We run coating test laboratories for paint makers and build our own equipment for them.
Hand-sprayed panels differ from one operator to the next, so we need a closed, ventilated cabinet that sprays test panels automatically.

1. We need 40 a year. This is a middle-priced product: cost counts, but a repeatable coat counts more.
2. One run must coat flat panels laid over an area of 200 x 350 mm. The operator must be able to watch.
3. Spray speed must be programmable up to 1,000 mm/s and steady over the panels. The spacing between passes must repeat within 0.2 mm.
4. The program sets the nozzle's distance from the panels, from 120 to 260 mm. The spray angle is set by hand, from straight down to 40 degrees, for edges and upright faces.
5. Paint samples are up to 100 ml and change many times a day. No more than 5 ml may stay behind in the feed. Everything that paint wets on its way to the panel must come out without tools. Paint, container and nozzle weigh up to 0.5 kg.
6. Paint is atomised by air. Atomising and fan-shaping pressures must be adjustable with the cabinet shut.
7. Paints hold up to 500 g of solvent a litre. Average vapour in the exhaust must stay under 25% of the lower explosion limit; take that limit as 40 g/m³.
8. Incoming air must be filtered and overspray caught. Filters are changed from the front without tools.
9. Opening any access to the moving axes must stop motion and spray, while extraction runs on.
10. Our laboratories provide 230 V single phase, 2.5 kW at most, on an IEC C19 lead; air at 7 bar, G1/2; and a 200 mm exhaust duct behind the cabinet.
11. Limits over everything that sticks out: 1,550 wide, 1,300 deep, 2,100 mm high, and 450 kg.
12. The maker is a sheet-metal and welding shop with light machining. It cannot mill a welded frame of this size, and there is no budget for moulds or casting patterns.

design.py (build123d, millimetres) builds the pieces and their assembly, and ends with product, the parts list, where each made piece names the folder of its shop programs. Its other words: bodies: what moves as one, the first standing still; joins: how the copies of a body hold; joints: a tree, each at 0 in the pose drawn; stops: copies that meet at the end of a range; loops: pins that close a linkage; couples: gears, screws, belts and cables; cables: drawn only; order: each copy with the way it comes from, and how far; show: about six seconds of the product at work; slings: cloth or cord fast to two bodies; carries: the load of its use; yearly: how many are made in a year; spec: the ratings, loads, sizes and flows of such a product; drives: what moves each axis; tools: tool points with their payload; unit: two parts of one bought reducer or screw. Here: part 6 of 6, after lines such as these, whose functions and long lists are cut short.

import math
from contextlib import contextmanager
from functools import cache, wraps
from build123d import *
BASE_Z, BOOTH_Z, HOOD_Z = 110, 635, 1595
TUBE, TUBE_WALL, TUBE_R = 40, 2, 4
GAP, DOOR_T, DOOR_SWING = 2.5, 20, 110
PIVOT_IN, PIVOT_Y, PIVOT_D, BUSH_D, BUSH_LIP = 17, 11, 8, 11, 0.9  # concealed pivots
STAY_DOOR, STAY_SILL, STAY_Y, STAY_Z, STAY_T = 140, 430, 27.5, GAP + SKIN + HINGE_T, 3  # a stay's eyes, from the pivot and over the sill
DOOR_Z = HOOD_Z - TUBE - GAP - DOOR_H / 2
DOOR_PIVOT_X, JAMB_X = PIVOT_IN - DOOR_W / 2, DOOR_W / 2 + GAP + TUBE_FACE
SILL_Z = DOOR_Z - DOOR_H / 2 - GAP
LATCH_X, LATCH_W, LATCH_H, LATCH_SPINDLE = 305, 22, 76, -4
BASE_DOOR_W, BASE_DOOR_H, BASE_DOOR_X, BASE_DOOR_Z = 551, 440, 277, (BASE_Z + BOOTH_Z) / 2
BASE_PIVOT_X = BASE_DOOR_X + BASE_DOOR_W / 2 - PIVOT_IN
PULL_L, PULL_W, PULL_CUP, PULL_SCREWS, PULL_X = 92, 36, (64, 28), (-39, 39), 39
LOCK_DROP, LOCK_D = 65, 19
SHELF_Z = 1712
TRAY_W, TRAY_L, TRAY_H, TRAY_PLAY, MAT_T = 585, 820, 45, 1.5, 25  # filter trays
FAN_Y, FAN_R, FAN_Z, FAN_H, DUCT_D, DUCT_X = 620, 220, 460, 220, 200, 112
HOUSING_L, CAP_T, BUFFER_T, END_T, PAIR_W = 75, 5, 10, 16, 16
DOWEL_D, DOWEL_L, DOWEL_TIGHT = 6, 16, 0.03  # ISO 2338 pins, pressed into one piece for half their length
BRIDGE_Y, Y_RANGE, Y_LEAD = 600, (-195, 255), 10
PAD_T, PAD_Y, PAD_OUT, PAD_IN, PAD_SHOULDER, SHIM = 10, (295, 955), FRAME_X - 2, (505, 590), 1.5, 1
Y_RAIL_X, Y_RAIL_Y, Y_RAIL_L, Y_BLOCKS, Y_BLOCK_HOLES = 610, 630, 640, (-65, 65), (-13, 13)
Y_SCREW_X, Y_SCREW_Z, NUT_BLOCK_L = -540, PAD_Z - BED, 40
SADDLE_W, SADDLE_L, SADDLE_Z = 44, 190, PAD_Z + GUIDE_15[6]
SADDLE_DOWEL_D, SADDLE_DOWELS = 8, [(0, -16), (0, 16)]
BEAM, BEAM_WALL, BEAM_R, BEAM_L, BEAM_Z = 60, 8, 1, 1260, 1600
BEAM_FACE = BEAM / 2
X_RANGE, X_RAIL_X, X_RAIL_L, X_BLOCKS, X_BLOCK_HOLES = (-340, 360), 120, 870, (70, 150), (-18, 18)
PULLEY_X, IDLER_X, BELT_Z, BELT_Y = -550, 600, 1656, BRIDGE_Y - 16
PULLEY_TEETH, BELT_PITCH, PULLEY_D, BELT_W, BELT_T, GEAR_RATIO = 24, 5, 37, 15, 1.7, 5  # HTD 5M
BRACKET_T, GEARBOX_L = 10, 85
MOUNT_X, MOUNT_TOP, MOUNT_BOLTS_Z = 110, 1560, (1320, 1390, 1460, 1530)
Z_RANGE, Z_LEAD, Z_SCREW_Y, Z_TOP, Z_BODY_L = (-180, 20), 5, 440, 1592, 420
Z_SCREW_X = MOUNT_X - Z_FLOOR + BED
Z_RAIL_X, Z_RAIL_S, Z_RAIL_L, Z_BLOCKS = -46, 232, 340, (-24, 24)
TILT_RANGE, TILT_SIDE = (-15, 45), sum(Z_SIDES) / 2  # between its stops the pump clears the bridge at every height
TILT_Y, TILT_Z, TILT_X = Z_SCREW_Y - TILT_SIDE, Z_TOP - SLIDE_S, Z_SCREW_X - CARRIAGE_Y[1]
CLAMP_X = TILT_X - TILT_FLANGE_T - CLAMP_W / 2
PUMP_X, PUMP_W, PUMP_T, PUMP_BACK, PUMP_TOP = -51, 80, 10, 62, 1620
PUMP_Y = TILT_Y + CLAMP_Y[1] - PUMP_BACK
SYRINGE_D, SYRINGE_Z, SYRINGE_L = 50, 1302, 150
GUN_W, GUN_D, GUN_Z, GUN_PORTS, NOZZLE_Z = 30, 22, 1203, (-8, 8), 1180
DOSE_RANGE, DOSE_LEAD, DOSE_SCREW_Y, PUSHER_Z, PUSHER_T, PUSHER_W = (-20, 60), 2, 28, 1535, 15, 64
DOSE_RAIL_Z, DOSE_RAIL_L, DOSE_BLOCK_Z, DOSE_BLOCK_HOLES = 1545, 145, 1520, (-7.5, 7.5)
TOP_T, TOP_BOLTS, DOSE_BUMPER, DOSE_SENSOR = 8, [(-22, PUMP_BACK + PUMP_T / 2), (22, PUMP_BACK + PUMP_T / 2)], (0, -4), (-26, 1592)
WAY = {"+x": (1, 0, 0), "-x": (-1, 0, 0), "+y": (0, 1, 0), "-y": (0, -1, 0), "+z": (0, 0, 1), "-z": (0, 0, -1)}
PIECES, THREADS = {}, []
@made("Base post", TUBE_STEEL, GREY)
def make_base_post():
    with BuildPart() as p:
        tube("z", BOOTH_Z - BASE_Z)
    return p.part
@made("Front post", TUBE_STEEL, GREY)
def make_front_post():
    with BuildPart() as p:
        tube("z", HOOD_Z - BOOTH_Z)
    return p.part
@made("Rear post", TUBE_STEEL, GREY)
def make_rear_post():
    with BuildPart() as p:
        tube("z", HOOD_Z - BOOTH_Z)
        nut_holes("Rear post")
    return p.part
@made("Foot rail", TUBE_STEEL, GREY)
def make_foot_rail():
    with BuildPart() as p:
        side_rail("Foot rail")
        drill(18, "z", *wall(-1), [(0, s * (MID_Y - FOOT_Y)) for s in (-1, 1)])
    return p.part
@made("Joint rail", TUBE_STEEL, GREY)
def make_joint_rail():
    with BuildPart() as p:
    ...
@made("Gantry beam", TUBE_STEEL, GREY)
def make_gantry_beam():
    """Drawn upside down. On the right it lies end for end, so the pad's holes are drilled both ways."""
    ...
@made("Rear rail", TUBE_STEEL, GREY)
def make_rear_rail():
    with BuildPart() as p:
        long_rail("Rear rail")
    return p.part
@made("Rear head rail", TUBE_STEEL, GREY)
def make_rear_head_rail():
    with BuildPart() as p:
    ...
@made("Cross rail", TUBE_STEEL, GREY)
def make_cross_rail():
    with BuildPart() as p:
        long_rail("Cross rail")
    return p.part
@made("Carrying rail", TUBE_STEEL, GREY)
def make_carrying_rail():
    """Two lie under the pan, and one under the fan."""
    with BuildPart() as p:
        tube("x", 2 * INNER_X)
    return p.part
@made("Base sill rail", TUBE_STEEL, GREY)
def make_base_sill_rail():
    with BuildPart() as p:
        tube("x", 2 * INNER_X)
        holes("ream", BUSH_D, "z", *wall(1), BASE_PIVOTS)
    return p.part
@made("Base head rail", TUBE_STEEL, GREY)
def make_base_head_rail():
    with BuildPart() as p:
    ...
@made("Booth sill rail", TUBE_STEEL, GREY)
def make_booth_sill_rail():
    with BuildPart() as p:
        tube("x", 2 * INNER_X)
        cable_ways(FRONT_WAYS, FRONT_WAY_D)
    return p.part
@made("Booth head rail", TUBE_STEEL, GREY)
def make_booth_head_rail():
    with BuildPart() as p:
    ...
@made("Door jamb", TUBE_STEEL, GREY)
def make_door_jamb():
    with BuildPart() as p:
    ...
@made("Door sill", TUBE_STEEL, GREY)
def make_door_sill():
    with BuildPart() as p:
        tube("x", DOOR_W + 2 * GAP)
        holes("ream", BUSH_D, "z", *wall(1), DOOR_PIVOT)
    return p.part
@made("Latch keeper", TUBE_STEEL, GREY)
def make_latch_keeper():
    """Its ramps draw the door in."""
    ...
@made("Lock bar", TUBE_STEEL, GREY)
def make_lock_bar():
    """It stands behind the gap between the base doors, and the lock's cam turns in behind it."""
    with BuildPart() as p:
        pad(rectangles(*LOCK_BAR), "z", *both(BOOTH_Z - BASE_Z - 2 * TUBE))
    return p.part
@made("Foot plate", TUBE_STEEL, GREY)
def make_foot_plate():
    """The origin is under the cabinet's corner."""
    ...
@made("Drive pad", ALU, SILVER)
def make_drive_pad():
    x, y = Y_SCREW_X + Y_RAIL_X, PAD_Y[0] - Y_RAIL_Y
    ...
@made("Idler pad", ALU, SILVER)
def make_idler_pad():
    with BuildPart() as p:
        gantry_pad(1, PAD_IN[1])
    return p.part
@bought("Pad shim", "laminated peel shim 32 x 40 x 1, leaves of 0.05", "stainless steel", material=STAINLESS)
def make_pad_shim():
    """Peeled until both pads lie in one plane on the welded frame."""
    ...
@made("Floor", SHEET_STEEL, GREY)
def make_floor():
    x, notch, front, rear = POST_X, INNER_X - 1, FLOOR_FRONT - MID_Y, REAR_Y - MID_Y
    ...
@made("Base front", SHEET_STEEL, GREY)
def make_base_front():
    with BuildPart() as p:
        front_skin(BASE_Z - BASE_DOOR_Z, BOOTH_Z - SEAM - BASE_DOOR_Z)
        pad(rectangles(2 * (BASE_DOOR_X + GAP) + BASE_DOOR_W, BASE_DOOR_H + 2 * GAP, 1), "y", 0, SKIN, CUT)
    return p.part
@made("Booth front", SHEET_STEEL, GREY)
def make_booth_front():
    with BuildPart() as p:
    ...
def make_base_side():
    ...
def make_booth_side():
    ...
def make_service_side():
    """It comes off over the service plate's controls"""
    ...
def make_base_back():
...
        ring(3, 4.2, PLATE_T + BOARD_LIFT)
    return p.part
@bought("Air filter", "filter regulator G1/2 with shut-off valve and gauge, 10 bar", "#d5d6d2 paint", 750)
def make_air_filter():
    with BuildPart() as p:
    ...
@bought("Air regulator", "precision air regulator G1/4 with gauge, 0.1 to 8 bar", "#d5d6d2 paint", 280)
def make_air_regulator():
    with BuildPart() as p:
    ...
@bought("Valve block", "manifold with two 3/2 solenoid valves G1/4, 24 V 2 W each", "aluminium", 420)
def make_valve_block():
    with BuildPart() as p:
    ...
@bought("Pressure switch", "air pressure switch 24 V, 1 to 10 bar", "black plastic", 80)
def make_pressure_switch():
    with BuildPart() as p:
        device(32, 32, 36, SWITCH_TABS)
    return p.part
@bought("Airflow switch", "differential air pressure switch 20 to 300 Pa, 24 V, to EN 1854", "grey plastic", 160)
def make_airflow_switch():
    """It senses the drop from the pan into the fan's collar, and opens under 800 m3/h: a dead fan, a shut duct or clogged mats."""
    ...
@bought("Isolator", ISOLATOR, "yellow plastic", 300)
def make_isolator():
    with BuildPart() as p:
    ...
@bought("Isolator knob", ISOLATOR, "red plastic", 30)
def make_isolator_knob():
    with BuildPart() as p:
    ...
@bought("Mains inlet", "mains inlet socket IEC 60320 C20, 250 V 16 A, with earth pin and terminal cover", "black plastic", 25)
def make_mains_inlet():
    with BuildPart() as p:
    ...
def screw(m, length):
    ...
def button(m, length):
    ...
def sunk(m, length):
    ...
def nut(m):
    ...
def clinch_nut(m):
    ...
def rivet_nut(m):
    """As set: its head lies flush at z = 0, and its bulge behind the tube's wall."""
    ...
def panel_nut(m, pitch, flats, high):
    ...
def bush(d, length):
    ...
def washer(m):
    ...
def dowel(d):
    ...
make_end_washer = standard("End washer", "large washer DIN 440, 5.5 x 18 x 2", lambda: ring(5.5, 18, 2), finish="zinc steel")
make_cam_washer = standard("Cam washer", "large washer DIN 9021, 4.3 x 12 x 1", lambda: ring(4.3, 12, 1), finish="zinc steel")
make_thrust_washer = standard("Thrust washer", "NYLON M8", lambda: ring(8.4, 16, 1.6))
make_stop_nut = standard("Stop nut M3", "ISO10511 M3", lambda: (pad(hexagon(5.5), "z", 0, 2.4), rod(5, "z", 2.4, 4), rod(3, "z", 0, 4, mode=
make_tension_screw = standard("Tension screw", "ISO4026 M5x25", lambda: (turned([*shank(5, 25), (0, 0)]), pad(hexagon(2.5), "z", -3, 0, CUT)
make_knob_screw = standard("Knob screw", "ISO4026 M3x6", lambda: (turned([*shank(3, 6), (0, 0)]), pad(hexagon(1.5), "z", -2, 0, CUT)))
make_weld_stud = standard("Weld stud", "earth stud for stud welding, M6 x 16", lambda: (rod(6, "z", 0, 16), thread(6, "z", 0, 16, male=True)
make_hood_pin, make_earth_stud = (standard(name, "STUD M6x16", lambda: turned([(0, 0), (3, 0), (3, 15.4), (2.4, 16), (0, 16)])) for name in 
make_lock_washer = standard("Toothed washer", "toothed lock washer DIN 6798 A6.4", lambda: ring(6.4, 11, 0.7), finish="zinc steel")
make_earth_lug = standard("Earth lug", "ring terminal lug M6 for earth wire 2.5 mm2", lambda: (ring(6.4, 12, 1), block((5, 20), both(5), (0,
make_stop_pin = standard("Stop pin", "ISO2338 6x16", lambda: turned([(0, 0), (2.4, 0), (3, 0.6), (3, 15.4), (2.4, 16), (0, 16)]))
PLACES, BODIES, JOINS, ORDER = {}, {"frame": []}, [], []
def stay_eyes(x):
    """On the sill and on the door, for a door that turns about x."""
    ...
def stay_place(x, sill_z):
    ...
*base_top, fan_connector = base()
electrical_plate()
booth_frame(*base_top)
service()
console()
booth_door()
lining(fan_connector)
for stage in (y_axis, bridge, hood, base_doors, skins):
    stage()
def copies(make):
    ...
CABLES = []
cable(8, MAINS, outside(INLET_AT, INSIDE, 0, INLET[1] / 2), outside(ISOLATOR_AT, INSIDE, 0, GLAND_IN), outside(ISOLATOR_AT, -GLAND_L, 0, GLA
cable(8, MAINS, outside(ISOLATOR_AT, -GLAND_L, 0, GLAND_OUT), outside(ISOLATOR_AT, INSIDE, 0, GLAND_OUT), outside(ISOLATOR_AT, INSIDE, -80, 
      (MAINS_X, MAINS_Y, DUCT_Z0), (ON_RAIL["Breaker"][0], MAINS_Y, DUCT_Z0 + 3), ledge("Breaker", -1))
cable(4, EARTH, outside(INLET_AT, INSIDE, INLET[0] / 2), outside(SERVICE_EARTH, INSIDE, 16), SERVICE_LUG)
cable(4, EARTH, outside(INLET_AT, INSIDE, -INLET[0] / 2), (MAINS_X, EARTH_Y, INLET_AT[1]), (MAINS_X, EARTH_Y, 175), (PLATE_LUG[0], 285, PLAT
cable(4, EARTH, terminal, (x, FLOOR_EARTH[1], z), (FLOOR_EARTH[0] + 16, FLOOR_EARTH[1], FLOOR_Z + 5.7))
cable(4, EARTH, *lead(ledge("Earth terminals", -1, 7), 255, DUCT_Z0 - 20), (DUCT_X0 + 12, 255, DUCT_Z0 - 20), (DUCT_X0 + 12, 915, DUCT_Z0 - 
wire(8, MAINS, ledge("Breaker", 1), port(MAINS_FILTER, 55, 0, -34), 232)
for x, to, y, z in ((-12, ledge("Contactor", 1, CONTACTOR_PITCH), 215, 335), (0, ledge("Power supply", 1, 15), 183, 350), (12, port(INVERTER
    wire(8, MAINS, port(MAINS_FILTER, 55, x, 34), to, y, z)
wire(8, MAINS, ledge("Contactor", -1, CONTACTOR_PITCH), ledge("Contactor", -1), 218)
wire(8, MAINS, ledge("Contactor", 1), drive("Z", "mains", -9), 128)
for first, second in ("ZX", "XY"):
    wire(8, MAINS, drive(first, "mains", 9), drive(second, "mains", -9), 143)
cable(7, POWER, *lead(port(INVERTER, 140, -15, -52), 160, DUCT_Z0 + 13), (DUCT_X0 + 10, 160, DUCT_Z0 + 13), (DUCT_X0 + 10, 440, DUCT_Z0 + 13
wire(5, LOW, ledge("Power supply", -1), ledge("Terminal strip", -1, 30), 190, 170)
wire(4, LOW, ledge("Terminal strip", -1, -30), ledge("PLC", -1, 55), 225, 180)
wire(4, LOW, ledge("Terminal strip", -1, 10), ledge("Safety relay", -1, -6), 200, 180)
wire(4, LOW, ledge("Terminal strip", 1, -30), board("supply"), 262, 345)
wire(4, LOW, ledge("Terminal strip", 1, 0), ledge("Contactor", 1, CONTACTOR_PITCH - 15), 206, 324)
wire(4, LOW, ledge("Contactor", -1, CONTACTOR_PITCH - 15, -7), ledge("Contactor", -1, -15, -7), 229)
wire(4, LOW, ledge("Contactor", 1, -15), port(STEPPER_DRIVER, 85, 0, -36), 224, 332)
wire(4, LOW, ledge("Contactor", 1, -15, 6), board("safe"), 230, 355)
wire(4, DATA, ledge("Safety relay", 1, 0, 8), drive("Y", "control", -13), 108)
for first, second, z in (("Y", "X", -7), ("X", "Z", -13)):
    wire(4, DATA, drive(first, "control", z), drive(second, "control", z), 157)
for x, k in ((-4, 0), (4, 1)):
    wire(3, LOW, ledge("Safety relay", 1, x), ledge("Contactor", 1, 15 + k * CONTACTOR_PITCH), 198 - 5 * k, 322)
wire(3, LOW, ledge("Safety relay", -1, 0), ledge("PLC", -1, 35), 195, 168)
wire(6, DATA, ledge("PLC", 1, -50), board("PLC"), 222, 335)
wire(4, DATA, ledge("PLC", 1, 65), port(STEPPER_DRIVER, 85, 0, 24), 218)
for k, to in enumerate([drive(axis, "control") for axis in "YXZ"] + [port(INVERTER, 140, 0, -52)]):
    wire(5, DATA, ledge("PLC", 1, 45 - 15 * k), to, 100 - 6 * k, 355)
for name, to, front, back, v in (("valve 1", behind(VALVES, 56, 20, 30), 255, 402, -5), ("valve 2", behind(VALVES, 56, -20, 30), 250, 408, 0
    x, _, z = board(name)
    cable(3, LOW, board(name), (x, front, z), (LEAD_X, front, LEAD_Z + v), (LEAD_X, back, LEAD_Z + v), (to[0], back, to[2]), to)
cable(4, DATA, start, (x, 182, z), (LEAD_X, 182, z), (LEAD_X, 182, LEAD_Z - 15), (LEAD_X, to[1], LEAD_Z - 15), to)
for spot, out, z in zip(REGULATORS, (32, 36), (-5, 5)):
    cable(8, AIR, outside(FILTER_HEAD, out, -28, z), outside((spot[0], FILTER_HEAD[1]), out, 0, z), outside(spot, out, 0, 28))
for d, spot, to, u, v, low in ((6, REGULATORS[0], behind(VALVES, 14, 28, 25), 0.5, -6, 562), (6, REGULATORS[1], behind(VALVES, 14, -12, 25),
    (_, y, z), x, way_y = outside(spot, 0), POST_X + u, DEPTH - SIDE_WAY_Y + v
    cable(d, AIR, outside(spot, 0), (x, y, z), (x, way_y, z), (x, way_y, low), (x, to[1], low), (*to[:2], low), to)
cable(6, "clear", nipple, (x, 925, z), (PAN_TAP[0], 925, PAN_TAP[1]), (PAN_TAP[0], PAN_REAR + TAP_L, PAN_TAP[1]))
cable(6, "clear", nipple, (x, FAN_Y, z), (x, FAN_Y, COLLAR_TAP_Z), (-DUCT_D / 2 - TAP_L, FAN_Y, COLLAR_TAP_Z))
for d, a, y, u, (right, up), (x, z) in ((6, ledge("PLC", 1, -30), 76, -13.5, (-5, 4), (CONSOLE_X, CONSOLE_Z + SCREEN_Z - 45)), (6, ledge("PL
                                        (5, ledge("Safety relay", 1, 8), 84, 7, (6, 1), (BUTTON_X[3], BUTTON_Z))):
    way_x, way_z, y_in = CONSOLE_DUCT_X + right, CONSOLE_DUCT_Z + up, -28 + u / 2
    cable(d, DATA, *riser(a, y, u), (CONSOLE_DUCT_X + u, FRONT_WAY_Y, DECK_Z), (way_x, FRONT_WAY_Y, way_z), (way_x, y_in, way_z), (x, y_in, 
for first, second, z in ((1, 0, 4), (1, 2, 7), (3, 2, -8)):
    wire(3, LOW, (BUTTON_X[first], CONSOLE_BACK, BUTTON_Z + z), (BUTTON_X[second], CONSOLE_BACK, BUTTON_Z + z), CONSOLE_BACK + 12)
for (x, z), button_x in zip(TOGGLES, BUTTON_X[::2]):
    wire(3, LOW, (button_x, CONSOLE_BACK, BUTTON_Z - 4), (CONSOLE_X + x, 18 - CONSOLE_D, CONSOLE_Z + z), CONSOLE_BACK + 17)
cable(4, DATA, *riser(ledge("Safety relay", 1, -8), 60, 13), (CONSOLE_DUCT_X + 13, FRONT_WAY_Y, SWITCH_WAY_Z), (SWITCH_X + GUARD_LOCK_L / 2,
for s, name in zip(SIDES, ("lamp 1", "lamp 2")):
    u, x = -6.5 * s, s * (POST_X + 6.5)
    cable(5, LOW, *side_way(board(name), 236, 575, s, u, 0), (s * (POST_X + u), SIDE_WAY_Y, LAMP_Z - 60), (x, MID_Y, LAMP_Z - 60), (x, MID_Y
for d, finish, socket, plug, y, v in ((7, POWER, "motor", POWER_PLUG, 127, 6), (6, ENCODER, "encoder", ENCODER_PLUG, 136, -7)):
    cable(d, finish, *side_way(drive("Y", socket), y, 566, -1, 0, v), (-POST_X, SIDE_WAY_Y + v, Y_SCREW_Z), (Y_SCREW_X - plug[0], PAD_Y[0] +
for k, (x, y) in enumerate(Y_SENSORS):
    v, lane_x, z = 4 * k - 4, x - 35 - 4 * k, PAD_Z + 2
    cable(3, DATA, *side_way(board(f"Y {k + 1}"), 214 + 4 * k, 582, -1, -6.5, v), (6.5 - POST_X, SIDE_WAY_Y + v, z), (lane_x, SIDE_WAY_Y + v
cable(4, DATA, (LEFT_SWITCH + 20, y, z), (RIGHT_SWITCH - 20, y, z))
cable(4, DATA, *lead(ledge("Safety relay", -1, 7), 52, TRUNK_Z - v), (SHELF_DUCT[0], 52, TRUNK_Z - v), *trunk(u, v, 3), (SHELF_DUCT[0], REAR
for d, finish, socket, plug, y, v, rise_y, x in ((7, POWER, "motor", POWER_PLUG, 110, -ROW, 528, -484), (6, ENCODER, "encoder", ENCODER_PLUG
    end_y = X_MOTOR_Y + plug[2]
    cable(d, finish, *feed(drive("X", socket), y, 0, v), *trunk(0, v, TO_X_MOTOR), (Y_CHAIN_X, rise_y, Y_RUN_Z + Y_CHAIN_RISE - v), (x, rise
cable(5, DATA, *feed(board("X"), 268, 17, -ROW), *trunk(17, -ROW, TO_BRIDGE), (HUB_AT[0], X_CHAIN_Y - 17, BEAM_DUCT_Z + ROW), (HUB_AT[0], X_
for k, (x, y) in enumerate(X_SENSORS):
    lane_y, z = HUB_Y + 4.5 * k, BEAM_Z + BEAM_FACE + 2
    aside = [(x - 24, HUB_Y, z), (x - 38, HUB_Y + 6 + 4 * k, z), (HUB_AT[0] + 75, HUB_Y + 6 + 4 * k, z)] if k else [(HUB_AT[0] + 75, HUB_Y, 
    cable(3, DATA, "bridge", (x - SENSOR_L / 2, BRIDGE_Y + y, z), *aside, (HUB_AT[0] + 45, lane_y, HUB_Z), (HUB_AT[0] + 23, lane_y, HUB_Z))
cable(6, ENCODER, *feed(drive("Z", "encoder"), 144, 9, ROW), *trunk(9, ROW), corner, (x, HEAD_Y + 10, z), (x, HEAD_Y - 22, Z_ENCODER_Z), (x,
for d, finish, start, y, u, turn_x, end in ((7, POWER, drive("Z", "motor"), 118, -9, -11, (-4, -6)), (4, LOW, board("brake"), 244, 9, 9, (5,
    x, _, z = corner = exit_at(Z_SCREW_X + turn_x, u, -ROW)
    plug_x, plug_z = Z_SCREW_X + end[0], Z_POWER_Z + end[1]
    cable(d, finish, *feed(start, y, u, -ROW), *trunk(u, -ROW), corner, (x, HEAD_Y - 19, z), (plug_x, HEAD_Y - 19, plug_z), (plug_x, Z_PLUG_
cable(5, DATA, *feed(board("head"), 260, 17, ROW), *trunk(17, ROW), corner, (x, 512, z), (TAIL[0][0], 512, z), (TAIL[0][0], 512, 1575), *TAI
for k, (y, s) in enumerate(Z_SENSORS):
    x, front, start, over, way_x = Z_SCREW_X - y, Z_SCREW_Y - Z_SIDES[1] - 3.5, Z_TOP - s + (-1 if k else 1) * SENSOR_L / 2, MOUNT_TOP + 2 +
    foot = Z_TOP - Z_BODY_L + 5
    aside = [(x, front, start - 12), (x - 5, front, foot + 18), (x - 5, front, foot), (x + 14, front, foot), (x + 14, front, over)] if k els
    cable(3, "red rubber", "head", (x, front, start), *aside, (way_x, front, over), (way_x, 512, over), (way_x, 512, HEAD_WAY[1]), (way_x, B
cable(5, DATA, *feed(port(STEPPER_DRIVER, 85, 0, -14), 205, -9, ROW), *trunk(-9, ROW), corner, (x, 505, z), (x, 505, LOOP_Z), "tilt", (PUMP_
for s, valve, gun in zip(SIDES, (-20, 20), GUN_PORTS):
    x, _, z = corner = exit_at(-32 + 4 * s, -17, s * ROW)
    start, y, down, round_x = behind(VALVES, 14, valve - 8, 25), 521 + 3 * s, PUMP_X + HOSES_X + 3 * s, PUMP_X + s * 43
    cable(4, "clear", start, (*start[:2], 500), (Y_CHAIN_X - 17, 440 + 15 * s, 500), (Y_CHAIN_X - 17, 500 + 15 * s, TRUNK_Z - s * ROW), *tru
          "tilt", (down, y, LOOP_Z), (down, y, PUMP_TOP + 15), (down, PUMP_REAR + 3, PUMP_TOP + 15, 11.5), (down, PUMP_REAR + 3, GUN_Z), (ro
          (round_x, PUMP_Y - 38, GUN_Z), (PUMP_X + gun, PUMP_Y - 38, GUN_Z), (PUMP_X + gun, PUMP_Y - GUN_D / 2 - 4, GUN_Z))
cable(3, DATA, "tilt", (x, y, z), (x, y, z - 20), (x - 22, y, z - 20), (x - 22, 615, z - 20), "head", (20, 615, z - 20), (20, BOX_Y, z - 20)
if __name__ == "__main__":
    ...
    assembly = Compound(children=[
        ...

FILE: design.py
        *copies(make_z_mount),  # Z mount
        *copies(make_sensor_box),  # Sensor box
        *copies(make_z_body),  # Z body
        *copies(make_z_rail),  # Z rail
        *copies(make_z_block),  # Z block
        *copies(make_z_screw),  # Z screw
        *copies(make_z_nut),  # Z nut
        *copies(make_z_slide),  # Z slide
        *copies(make_servo_200),  # Servo 200
        *copies(make_servo_200_rotor),  # Servo 200 rotor
        *copies(make_z_end_block),  # Z end block
        *copies(make_z_cover),  # Z cover
        *copies(make_z_carriage),  # Z carriage
        *copies(make_sensor_flag),  # Sensor flag
        *copies(make_tilt_pivot),  # Tilt pivot
        *copies(make_tilt_clamp),  # Tilt clamp
        *copies(make_stop_pin),  # Stop pin
        *copies(make_tilt_washer),  # Tilt washer
        *copies(make_pump_plate),  # Pump plate
        *copies(make_dose_rail),  # Dose rail
        *copies(make_dose_block),  # Dose block
        *copies(make_hose_clip),  # Hose clip
        *copies(make_syringe_seat),  # Syringe seat
        *copies(make_barrel_fork),  # Barrel fork
        *copies(make_pusher),  # Pusher
        *copies(make_plunger_keeper),  # Plunger keeper
        *copies(make_thumb_screw),  # Thumb screw
        *copies(make_dose_nut),  # Dose nut
        *copies(make_stepper_bracket),  # Stepper bracket
        *copies(make_stepper),  # Stepper
        *copies(make_dose_screw),  # Dose screw
        *copies(make_dose_knob),  # Dose knob
        *copies(make_knob_screw),  # Knob screw
        *copies(make_syringe_barrel),  # Syringe barrel
        *copies(make_syringe_plunger),  # Syringe plunger
        *copies(make_feed_tube),  # Feed tube
        *copies(make_nozzle),  # Nozzle
        *copies(make_nozzle_fitting),  # Nozzle fitting
        *copies(make_x_chain_end),  # X chain end
        *copies(make_x_chain_sleeve),  # X chain sleeve
        *copies(make_y_chain_end),  # Y chain end
        *copies(make_y_chain_sleeve),  # Y chain sleeve
        *copies(make_hood),  # Hood
        *copies(make_hood_pin),  # Hood pin
        *copies(make_filter_shelf),  # Filter shelf
        *copies(make_drawer_guide),  # Drawer guide
        *copies(make_hood_end),  # Hood end
        *copies(make_hood_lap),  # Hood lap
        *copies(make_inlet_tray),  # Inlet tray
        *copies(make_hatch),  # Hatch
        *copies(make_pull),  # Pull
        *copies(make_inlet_mat),  # Inlet mat
        *copies(make_left_door),  # Left door
        *copies(make_door_strip),  # Door strip
        *copies(make_right_door),  # Right door
        *copies(make_lock_body),  # Lock body
        *copies(make_lock_plug),  # Lock plug
        *copies(make_base_side),  # Base side
        *copies(make_booth_side),  # Booth side
        *copies(make_service_side),  # Service side
        *copies(make_base_back),  # Base back
        *copies(make_booth_back),  # Booth back
        *copies(button(3, 12)),  # Button screw M3x12
        *copies(button(4, 10)),  # Button screw M4x10
        *copies(button(4, 6)),  # Button screw M4x6
        *copies(button(4, 8)),  # Button screw M4x8
        *copies(button(5, 10)),  # Button screw M5x10
        *copies(button(5, 12)),  # Button screw M5x12
        *copies(button(5, 16)),  # Button screw M5x16
        *copies(bush(12, 1.5)),  # Cable bush 12x1.5
        *copies(bush(12, 12)),  # Cable bush 12x12
        *copies(bush(12, 40)),  # Cable bush 12x40
        *copies(bush(16, 80)),  # Cable bush 16x80
        *copies(bush(24, 40)),  # Cable bush 24x40
        *copies(bush(24, 60)),  # Cable bush 24x60
        *copies(bush(24, 80)),  # Cable bush 24x80
        *copies(clinch_nut(4)),  # Clinch nut M4
        *copies(clinch_nut(6)),  # Clinch nut M6
        *copies(sunk(4, 12)),  # Countersunk screw M4x12
        *copies(sunk(4, 8)),  # Countersunk screw M4x8
        *copies(sunk(6, 16)),  # Countersunk screw M6x16
        *copies(dowel(DOWEL_D)),  # Dowel 6x16
        *copies(dowel(SADDLE_DOWEL_D)),  # Dowel 8x16
        *copies(nut(10)),  # Nut M10
        *copies(nut(16)),  # Nut M16
        *copies(nut(5)),  # Nut M5
        *copies(nut(6)),  # Nut M6
        *copies(panel_nut(LOCK_D, 1, 22, 4)),  # Panel nut M19
        *copies(panel_nut(22, 1, 26, 5)),  # Panel nut M22
        *copies(panel_nut(6, 0.75, 10, 2.5)),  # Panel nut M6
        *copies(rivet_nut(4)),  # Rivet nut M4
        *copies(rivet_nut(5)),  # Rivet nut M5
        *copies(rivet_nut(6)),  # Rivet nut M6
        *copies(screw(10, 16)),  # Screw M10x16
        *copies(screw(3, 10)),  # Screw M3x10
        *copies(screw(3, 12)),  # Screw M3x12
        *copies(screw(3, 6)),  # Screw M3x6
        *copies(screw(3, 8)),  # Screw M3x8
        *copies(screw(4, 10)),  # Screw M4x10
        *copies(screw(4, 12)),  # Screw M4x12
        *copies(screw(4, 14)),  # Screw M4x14
        *copies(screw(4, 16)),  # Screw M4x16
        *copies(screw(4, 20)),  # Screw M4x20
        *copies(screw(4, 40)),  # Screw M4x40
        *copies(screw(4, 6)),  # Screw M4x6
        *copies(screw(4, 8)),  # Screw M4x8
        *copies(screw(5, 12)),  # Screw M5x12
        *copies(screw(5, 16)),  # Screw M5x16
        *copies(screw(5, 20)),  # Screw M5x20
        *copies(screw(5, 25)),  # Screw M5x25
        *copies(screw(5, 45)),  # Screw M5x45
        *copies(screw(5, 55)),  # Screw M5x55
        *copies(screw(5, 60)),  # Screw M5x60
        *copies(screw(6, 10)),  # Screw M6x10
        *copies(screw(6, 12)),  # Screw M6x12
        *copies(screw(6, 20)),  # Screw M6x20
        *copies(screw(6, 25)),  # Screw M6x25
        *copies(screw(6, 30)),  # Screw M6x30
        *copies(screw(6, 35)),  # Screw M6x35
        *copies(screw(6, 60)),  # Screw M6x60
        *copies(screw(6, 65)),  # Screw M6x65
        *copies(screw(6, 70)),  # Screw M6x70
        *copies(washer(6)),  # Washer M6
    ])


def slide(name, on, moves, at, axis, limits, **more):
    return {"name": name, "type": "slide", "on": on, "moves": moves, "at": at, "axis": WAY[axis], "range": limits, **more}


def hinge(name, on, at, axis, limits=None, **more):
    return {"name": name, "type": "hinge", "on": on, "moves": name, "at": at, "axis": WAY[axis], **({"range": limits} if limits else {}), **more}


def stop(joint, at, first, second):
    return {"joint": joint, "at": at, "between": [first, second]}


def push(torque, lead):
    """Newtons from a motor's torque in N m and the travel a turn in mm, at 88% efficiency."""
    return round(0.88 * 2000 * math.pi * torque / lead, -1)


def stay_joints(door, x, sill_z):
    place = stay_place(x, sill_z)
    swing = math.degrees(math.atan2(STAY_OPEN[1], STAY_OPEN[0]) - math.atan2(STAY_Y - PIVOT_Y, STAY_SILL - STAY_DOOR))
    return [hinge(f"{door} stay", "frame", tuple(place.origin), "+z" if x < 0 else "-z", (0, math.ceil(swing) + 1)),
            {"name": f"{door} stay bar", "type": "slide", "on": f"{door} stay", "moves": f"{door} stay bar", "at": tuple(place.origin), "axis": tuple(place.x_dir), "range": (0, round(STAY_TRAVEL, 2))}]


X_LEAD = PULLEY_TEETH * BELT_PITCH / GEAR_RATIO
DOORS = [("booth door", DOOR_PIVOT_X, SILL_Z), ("left door", -BASE_PIVOT_X, BASE_Z + TUBE), ("right door", BASE_PIVOT_X, BASE_Z + TUBE)]

product = {
    "name": "Automatic sprayer station",
    "yearly": 40,
    "pieces": {make.name: PIECES[make.name] for make in PLACES},
    "bodies": BODIES,
    "joins": JOINS,
    "joints": [
        slide("Y", "frame", "bridge", (-Y_RAIL_X, BRIDGE_Y, SADDLE_Z), "+y", Y_RANGE),
        slide("X", "bridge", "head", (MOUNT_X, BRIDGE_Y - BEAM_FACE, BEAM_Z), "+x", X_RANGE),
        slide("Z", "head", "lift", (Z_SCREW_X, Z_SCREW_Y - Z_RAIL_X, TILT_Z), "+z", Z_RANGE),
        hinge("tilt", "lift", (CLAMP_X, TILT_Y, TILT_Z), "+x", TILT_RANGE, holds_by=["Tilt clamp-1", "Tilt pivot-1"]),
        slide("dose", "tilt", "dose", (PUMP_X, PUMP_Y + PUMP_BACK, DOSE_BLOCK_Z), "+z", DOSE_RANGE),
        hinge("Y screw", "frame", (Y_SCREW_X, PAD_Y[0] + HOUSING_L, Y_SCREW_Z), "+y"),
        hinge("Z screw", "head", (Z_SCREW_X, Z_SCREW_Y, Z_TOP - HOUSING_L), "+z"),
        hinge("X pulley", "bridge", (PULLEY_X, BELT_Y, BELT_Z), "+y"),
        hinge("X rotor", "bridge", (PULLEY_X, BRIDGE_Y - BEAM_FACE - BRACKET_T - GEARBOX_L, BELT_Z), "+y"),
        hinge("X idler", "bridge", (IDLER_X, BELT_Y, BELT_Z), "+y"),
        hinge("dose screw", "tilt", (PUMP_X, PUMP_Y + DOSE_SCREW_Y, PUMP_TOP + TOP_T), "+z"),
        hinge("impeller", "frame", (0, FAN_Y, FAN_Z), "+z"),
        hinge("booth door", "frame", (DOOR_PIVOT_X, PIVOT_Y, DOOR_Z), "-z", (0, DOOR_SWING), holds_by="hand", after={"latch": 90}),
        hinge("latch", "booth door", (LATCH_X, 0, DOOR_Z + LATCH_SPINDLE), "+y", (0, 90), holds_by=["Latch handle-1", "Latch body-1"]),
        hinge("left door", "frame", (-BASE_PIVOT_X, PIVOT_Y, BASE_DOOR_Z), "-z", (0, DOOR_SWING), holds_by="hand", after={"lock": 90, "right door": DOOR_SWING}),
        hinge("right door", "frame", (BASE_PIVOT_X, PIVOT_Y, BASE_DOOR_Z), "+z", (0, DOOR_SWING), holds_by="hand", after={"lock": 90}),
        hinge("lock", "right door", (PULL_X, 0, BASE_DOOR_Z - LOCK_DROP), "+y", (0, 90), holds_by=["Lock plug-1", "Lock body-1"]),
        *[slide(name, "frame", name, (x, TRAY_L / 2, SHELF_Z), "-y", (0, DRAWER_OUT)) for x, name in zip(DRAWERS_X, DRAWERS)],
        *[joint for door in DOORS for joint in stay_joints(*door)],
    ],
    "loops": [{"between": [f"{door} stay bar", door], "at": (*stay_eyes(x)[1], z + STAY_Z), "axis": WAY["+z"]} for door, x, z in DOORS],
    "stops": [
        stop("Y", Y_RANGE[0], "Y nut block-1", "Buffer ring-1"), stop("Y", Y_RANGE[1], "Y nut-1", "Buffer ring-2"),
        stop("X", X_RANGE[0], "Belt arm-1", "Bumper-1"), stop("X", X_RANGE[1], "Head plate-1", "Bumper-2"),
        stop("Z", Z_RANGE[1], "Z slide-1", "Buffer ring-3"), stop("Z", Z_RANGE[0], "Z nut-1", "Buffer ring-4"),
        stop("dose", DOSE_RANGE[1], "Pusher-1", "Bumper-3"), stop("dose", DOSE_RANGE[0], "Syringe plunger-1", "Syringe barrel-1"),
        *[stop("tilt", end, "Stop pin-1", "Tilt pivot-1") for end in TILT_RANGE],
        *[stop(door, DOOR_SWING, f"Stay bar-{k}", f"Stay sleeve-{k}") for k, (door, _, _) in enumerate(DOORS, 1)],
        *[stop(name, 0, f"Hatch-{k}", "Hood-1") for k, name in enumerate(DRAWERS, 1)],
        *[stop(name, DRAWER_OUT, f"Screw M4x6-{2 * k}", "Filter shelf-1") for k, name in enumerate(DRAWERS, 1)],
    ],
    "couples": [
        {"follows": "Y screw", "drive": "Y", "ratio": -360 / Y_LEAD, "between": ["Y screw-1", "Y nut-1"], "unit": True},
        {"follows": "Z screw", "drive": "Z", "ratio": -360 / Z_LEAD, "between": ["Z screw-1", "Z nut-1"], "unit": True},
        {"follows": "dose screw", "drive": "dose", "ratio": -360 / DOSE_LEAD, "between": ["Dose screw-1", "Dose nut-1"], "unit": True},
        {"follows": "X pulley", "drive": "X", "ratio": 360 / (PULLEY_TEETH * BELT_PITCH), "between": ["Drive pulley-1", "Belt arm-1"], "belt": "Belt-1"},
        {"follows": "X rotor", "drive": "X pulley", "ratio": GEAR_RATIO, "between": ["Gearbox input-1", "Gearbox output-1"], "unit": True},
        {"follows": "X idler", "drive": "X pulley", "between": ["Idler pulley-1", "Drive pulley-1"], "belt": "Belt-1"},
    ],
    "drives": [
        {"joint": "Y", "by": ["Servo 400-1", "Servo 400 rotor-1"], "rated": push(1.27, Y_LEAD), "peak": push(3.8, Y_LEAD), "speed": 300},
        {"joint": "X", "by": ["Servo 400-2", "Servo 400 rotor-2"], "rated": push(1.27, X_LEAD), "peak": push(3.8, X_LEAD), "speed": 1000},
        {"joint": "Z", "by": ["Servo 200-1", "Servo 200 rotor-1"], "rated": push(0.64, Z_LEAD), "peak": push(1.9, Z_LEAD), "speed": 100, "brake": True},
        {"joint": "dose", "by": ["Stepper-1", "Dose screw-1"], "rated": 150, "peak": 300, "speed": 10},
        {"joint": "impeller", "by": ["Fan-1", "Fan impeller-1"], "rated": 2.5, "peak": 5, "speed": 8400},
    ],
    "tools": [{"on": "Nozzle-1", "at": (PUMP_X, PUMP_Y, NOZZLE_Z), "payload_kg": 0.5}],
    "slings": [["Y chain sleeve-1", "frame", "bridge"], ["X chain sleeve-1", "bridge", "head"]],
    # Rails: 230 V 13 A from the mains inlet, through isolator, breaker and filter, in 1.5 mm2 throughout; 24 V 10 A from the power supply, fused in branches at the terminal strip.
    # Earth: from the inlet to studs on the service plate and the electrical plate; from the earth terminals to studs on the base and the booth frame.
    # 230 V, through both contactors in series: three servo drives (2.8 A, 8.4 A peak each). 230 V direct: power supply; inverter, and its 7 mm cable to the fan.
    # Safe 24 V, 4 A, through the third poles of both contactors: stepper driver, and the board's terminal for Z brake (0.3 A) and two air valves (0.1 A each), fused there at 1 A.
    # Y motor and encoder: drive 1, by 7 and 6 mm cables up the left side. X motor and encoder: drive 2, through the Y chain. Z motor and encoder: drive 3, through both chains.
    # Dose stepper: stepper driver, 24 V 1.5 A, by a 5 mm cable through both chains and a hanging loop.
    # Interface board, 24 V, fused at 3 A: sensors, and two lamps of 0.5 A each. The PLC switches lamps, brake and valves.
    # PLC inputs, by way of the board: three Y sensors, three X sensors (sensor hub), two Z sensors and the dose sensor (sensor box), pressure switch.
    # Touchscreen, buttons, selector and toggles: PLC, by two 6 mm cables.
    # Stop button, selector, the booth door's guard lock, both drawers' switches and airflow switch: safety relay. It opens the drives' safe torque off and drops both contactors:
    # the axes brake, the dose stops, the valves shut and the Z brake falls in; the fan runs on. After 2 s its delayed output frees the guard lock.
    # The PLC starts 20 s after the relay closes, 4.5 changes of air, and doses at 2 mm/s at most: 8 g of solvent in a cubic metre, a fifth of the explosion limit.
    "cables": CABLES,
    "order": ORDER,
    "show": [
        {"move": {"X": -30, "Y": -170, "Z": -60}, "seconds": 1},
        {"move": {"X": 330, "dose": -1.5}, "seconds": 0.8},
        {"move": {"Y": -35}, "seconds": 0.7},
        {"move": {"X": -30, "dose": -3}, "seconds": 0.8},
        {"move": {"Y": 100}, "seconds": 0.7},
        {"move": {"X": 330, "dose": -4.5}, "seconds": 0.8},
        {"move": {"Y": 235}, "seconds": 0.7},
        {"move": {"X": -30, "dose": -6}, "seconds": 0.8},
        {"move": {"X": 0, "Y": 0, "Z": 0, "dose": 0}, "seconds": 1.3},
    ],
    "carries": [{"on": [f"Deck-{k + 1}" for k in range(len(PLACES[make_deck]))], "newtons": 100}, {"on": ["Panel grid-1"], "newtons": 15}],
    "spec": {"grams": 350000, "volts": 230, "watts": 2500,
             "flows": [{"of": "paint", "bar": 1, "in": (PUMP_X, PUMP_Y, SYRINGE_Z + 8), "out": (PUMP_X, PUMP_Y, NOZZLE_Z + 4), "bore": 1.2}]},
}
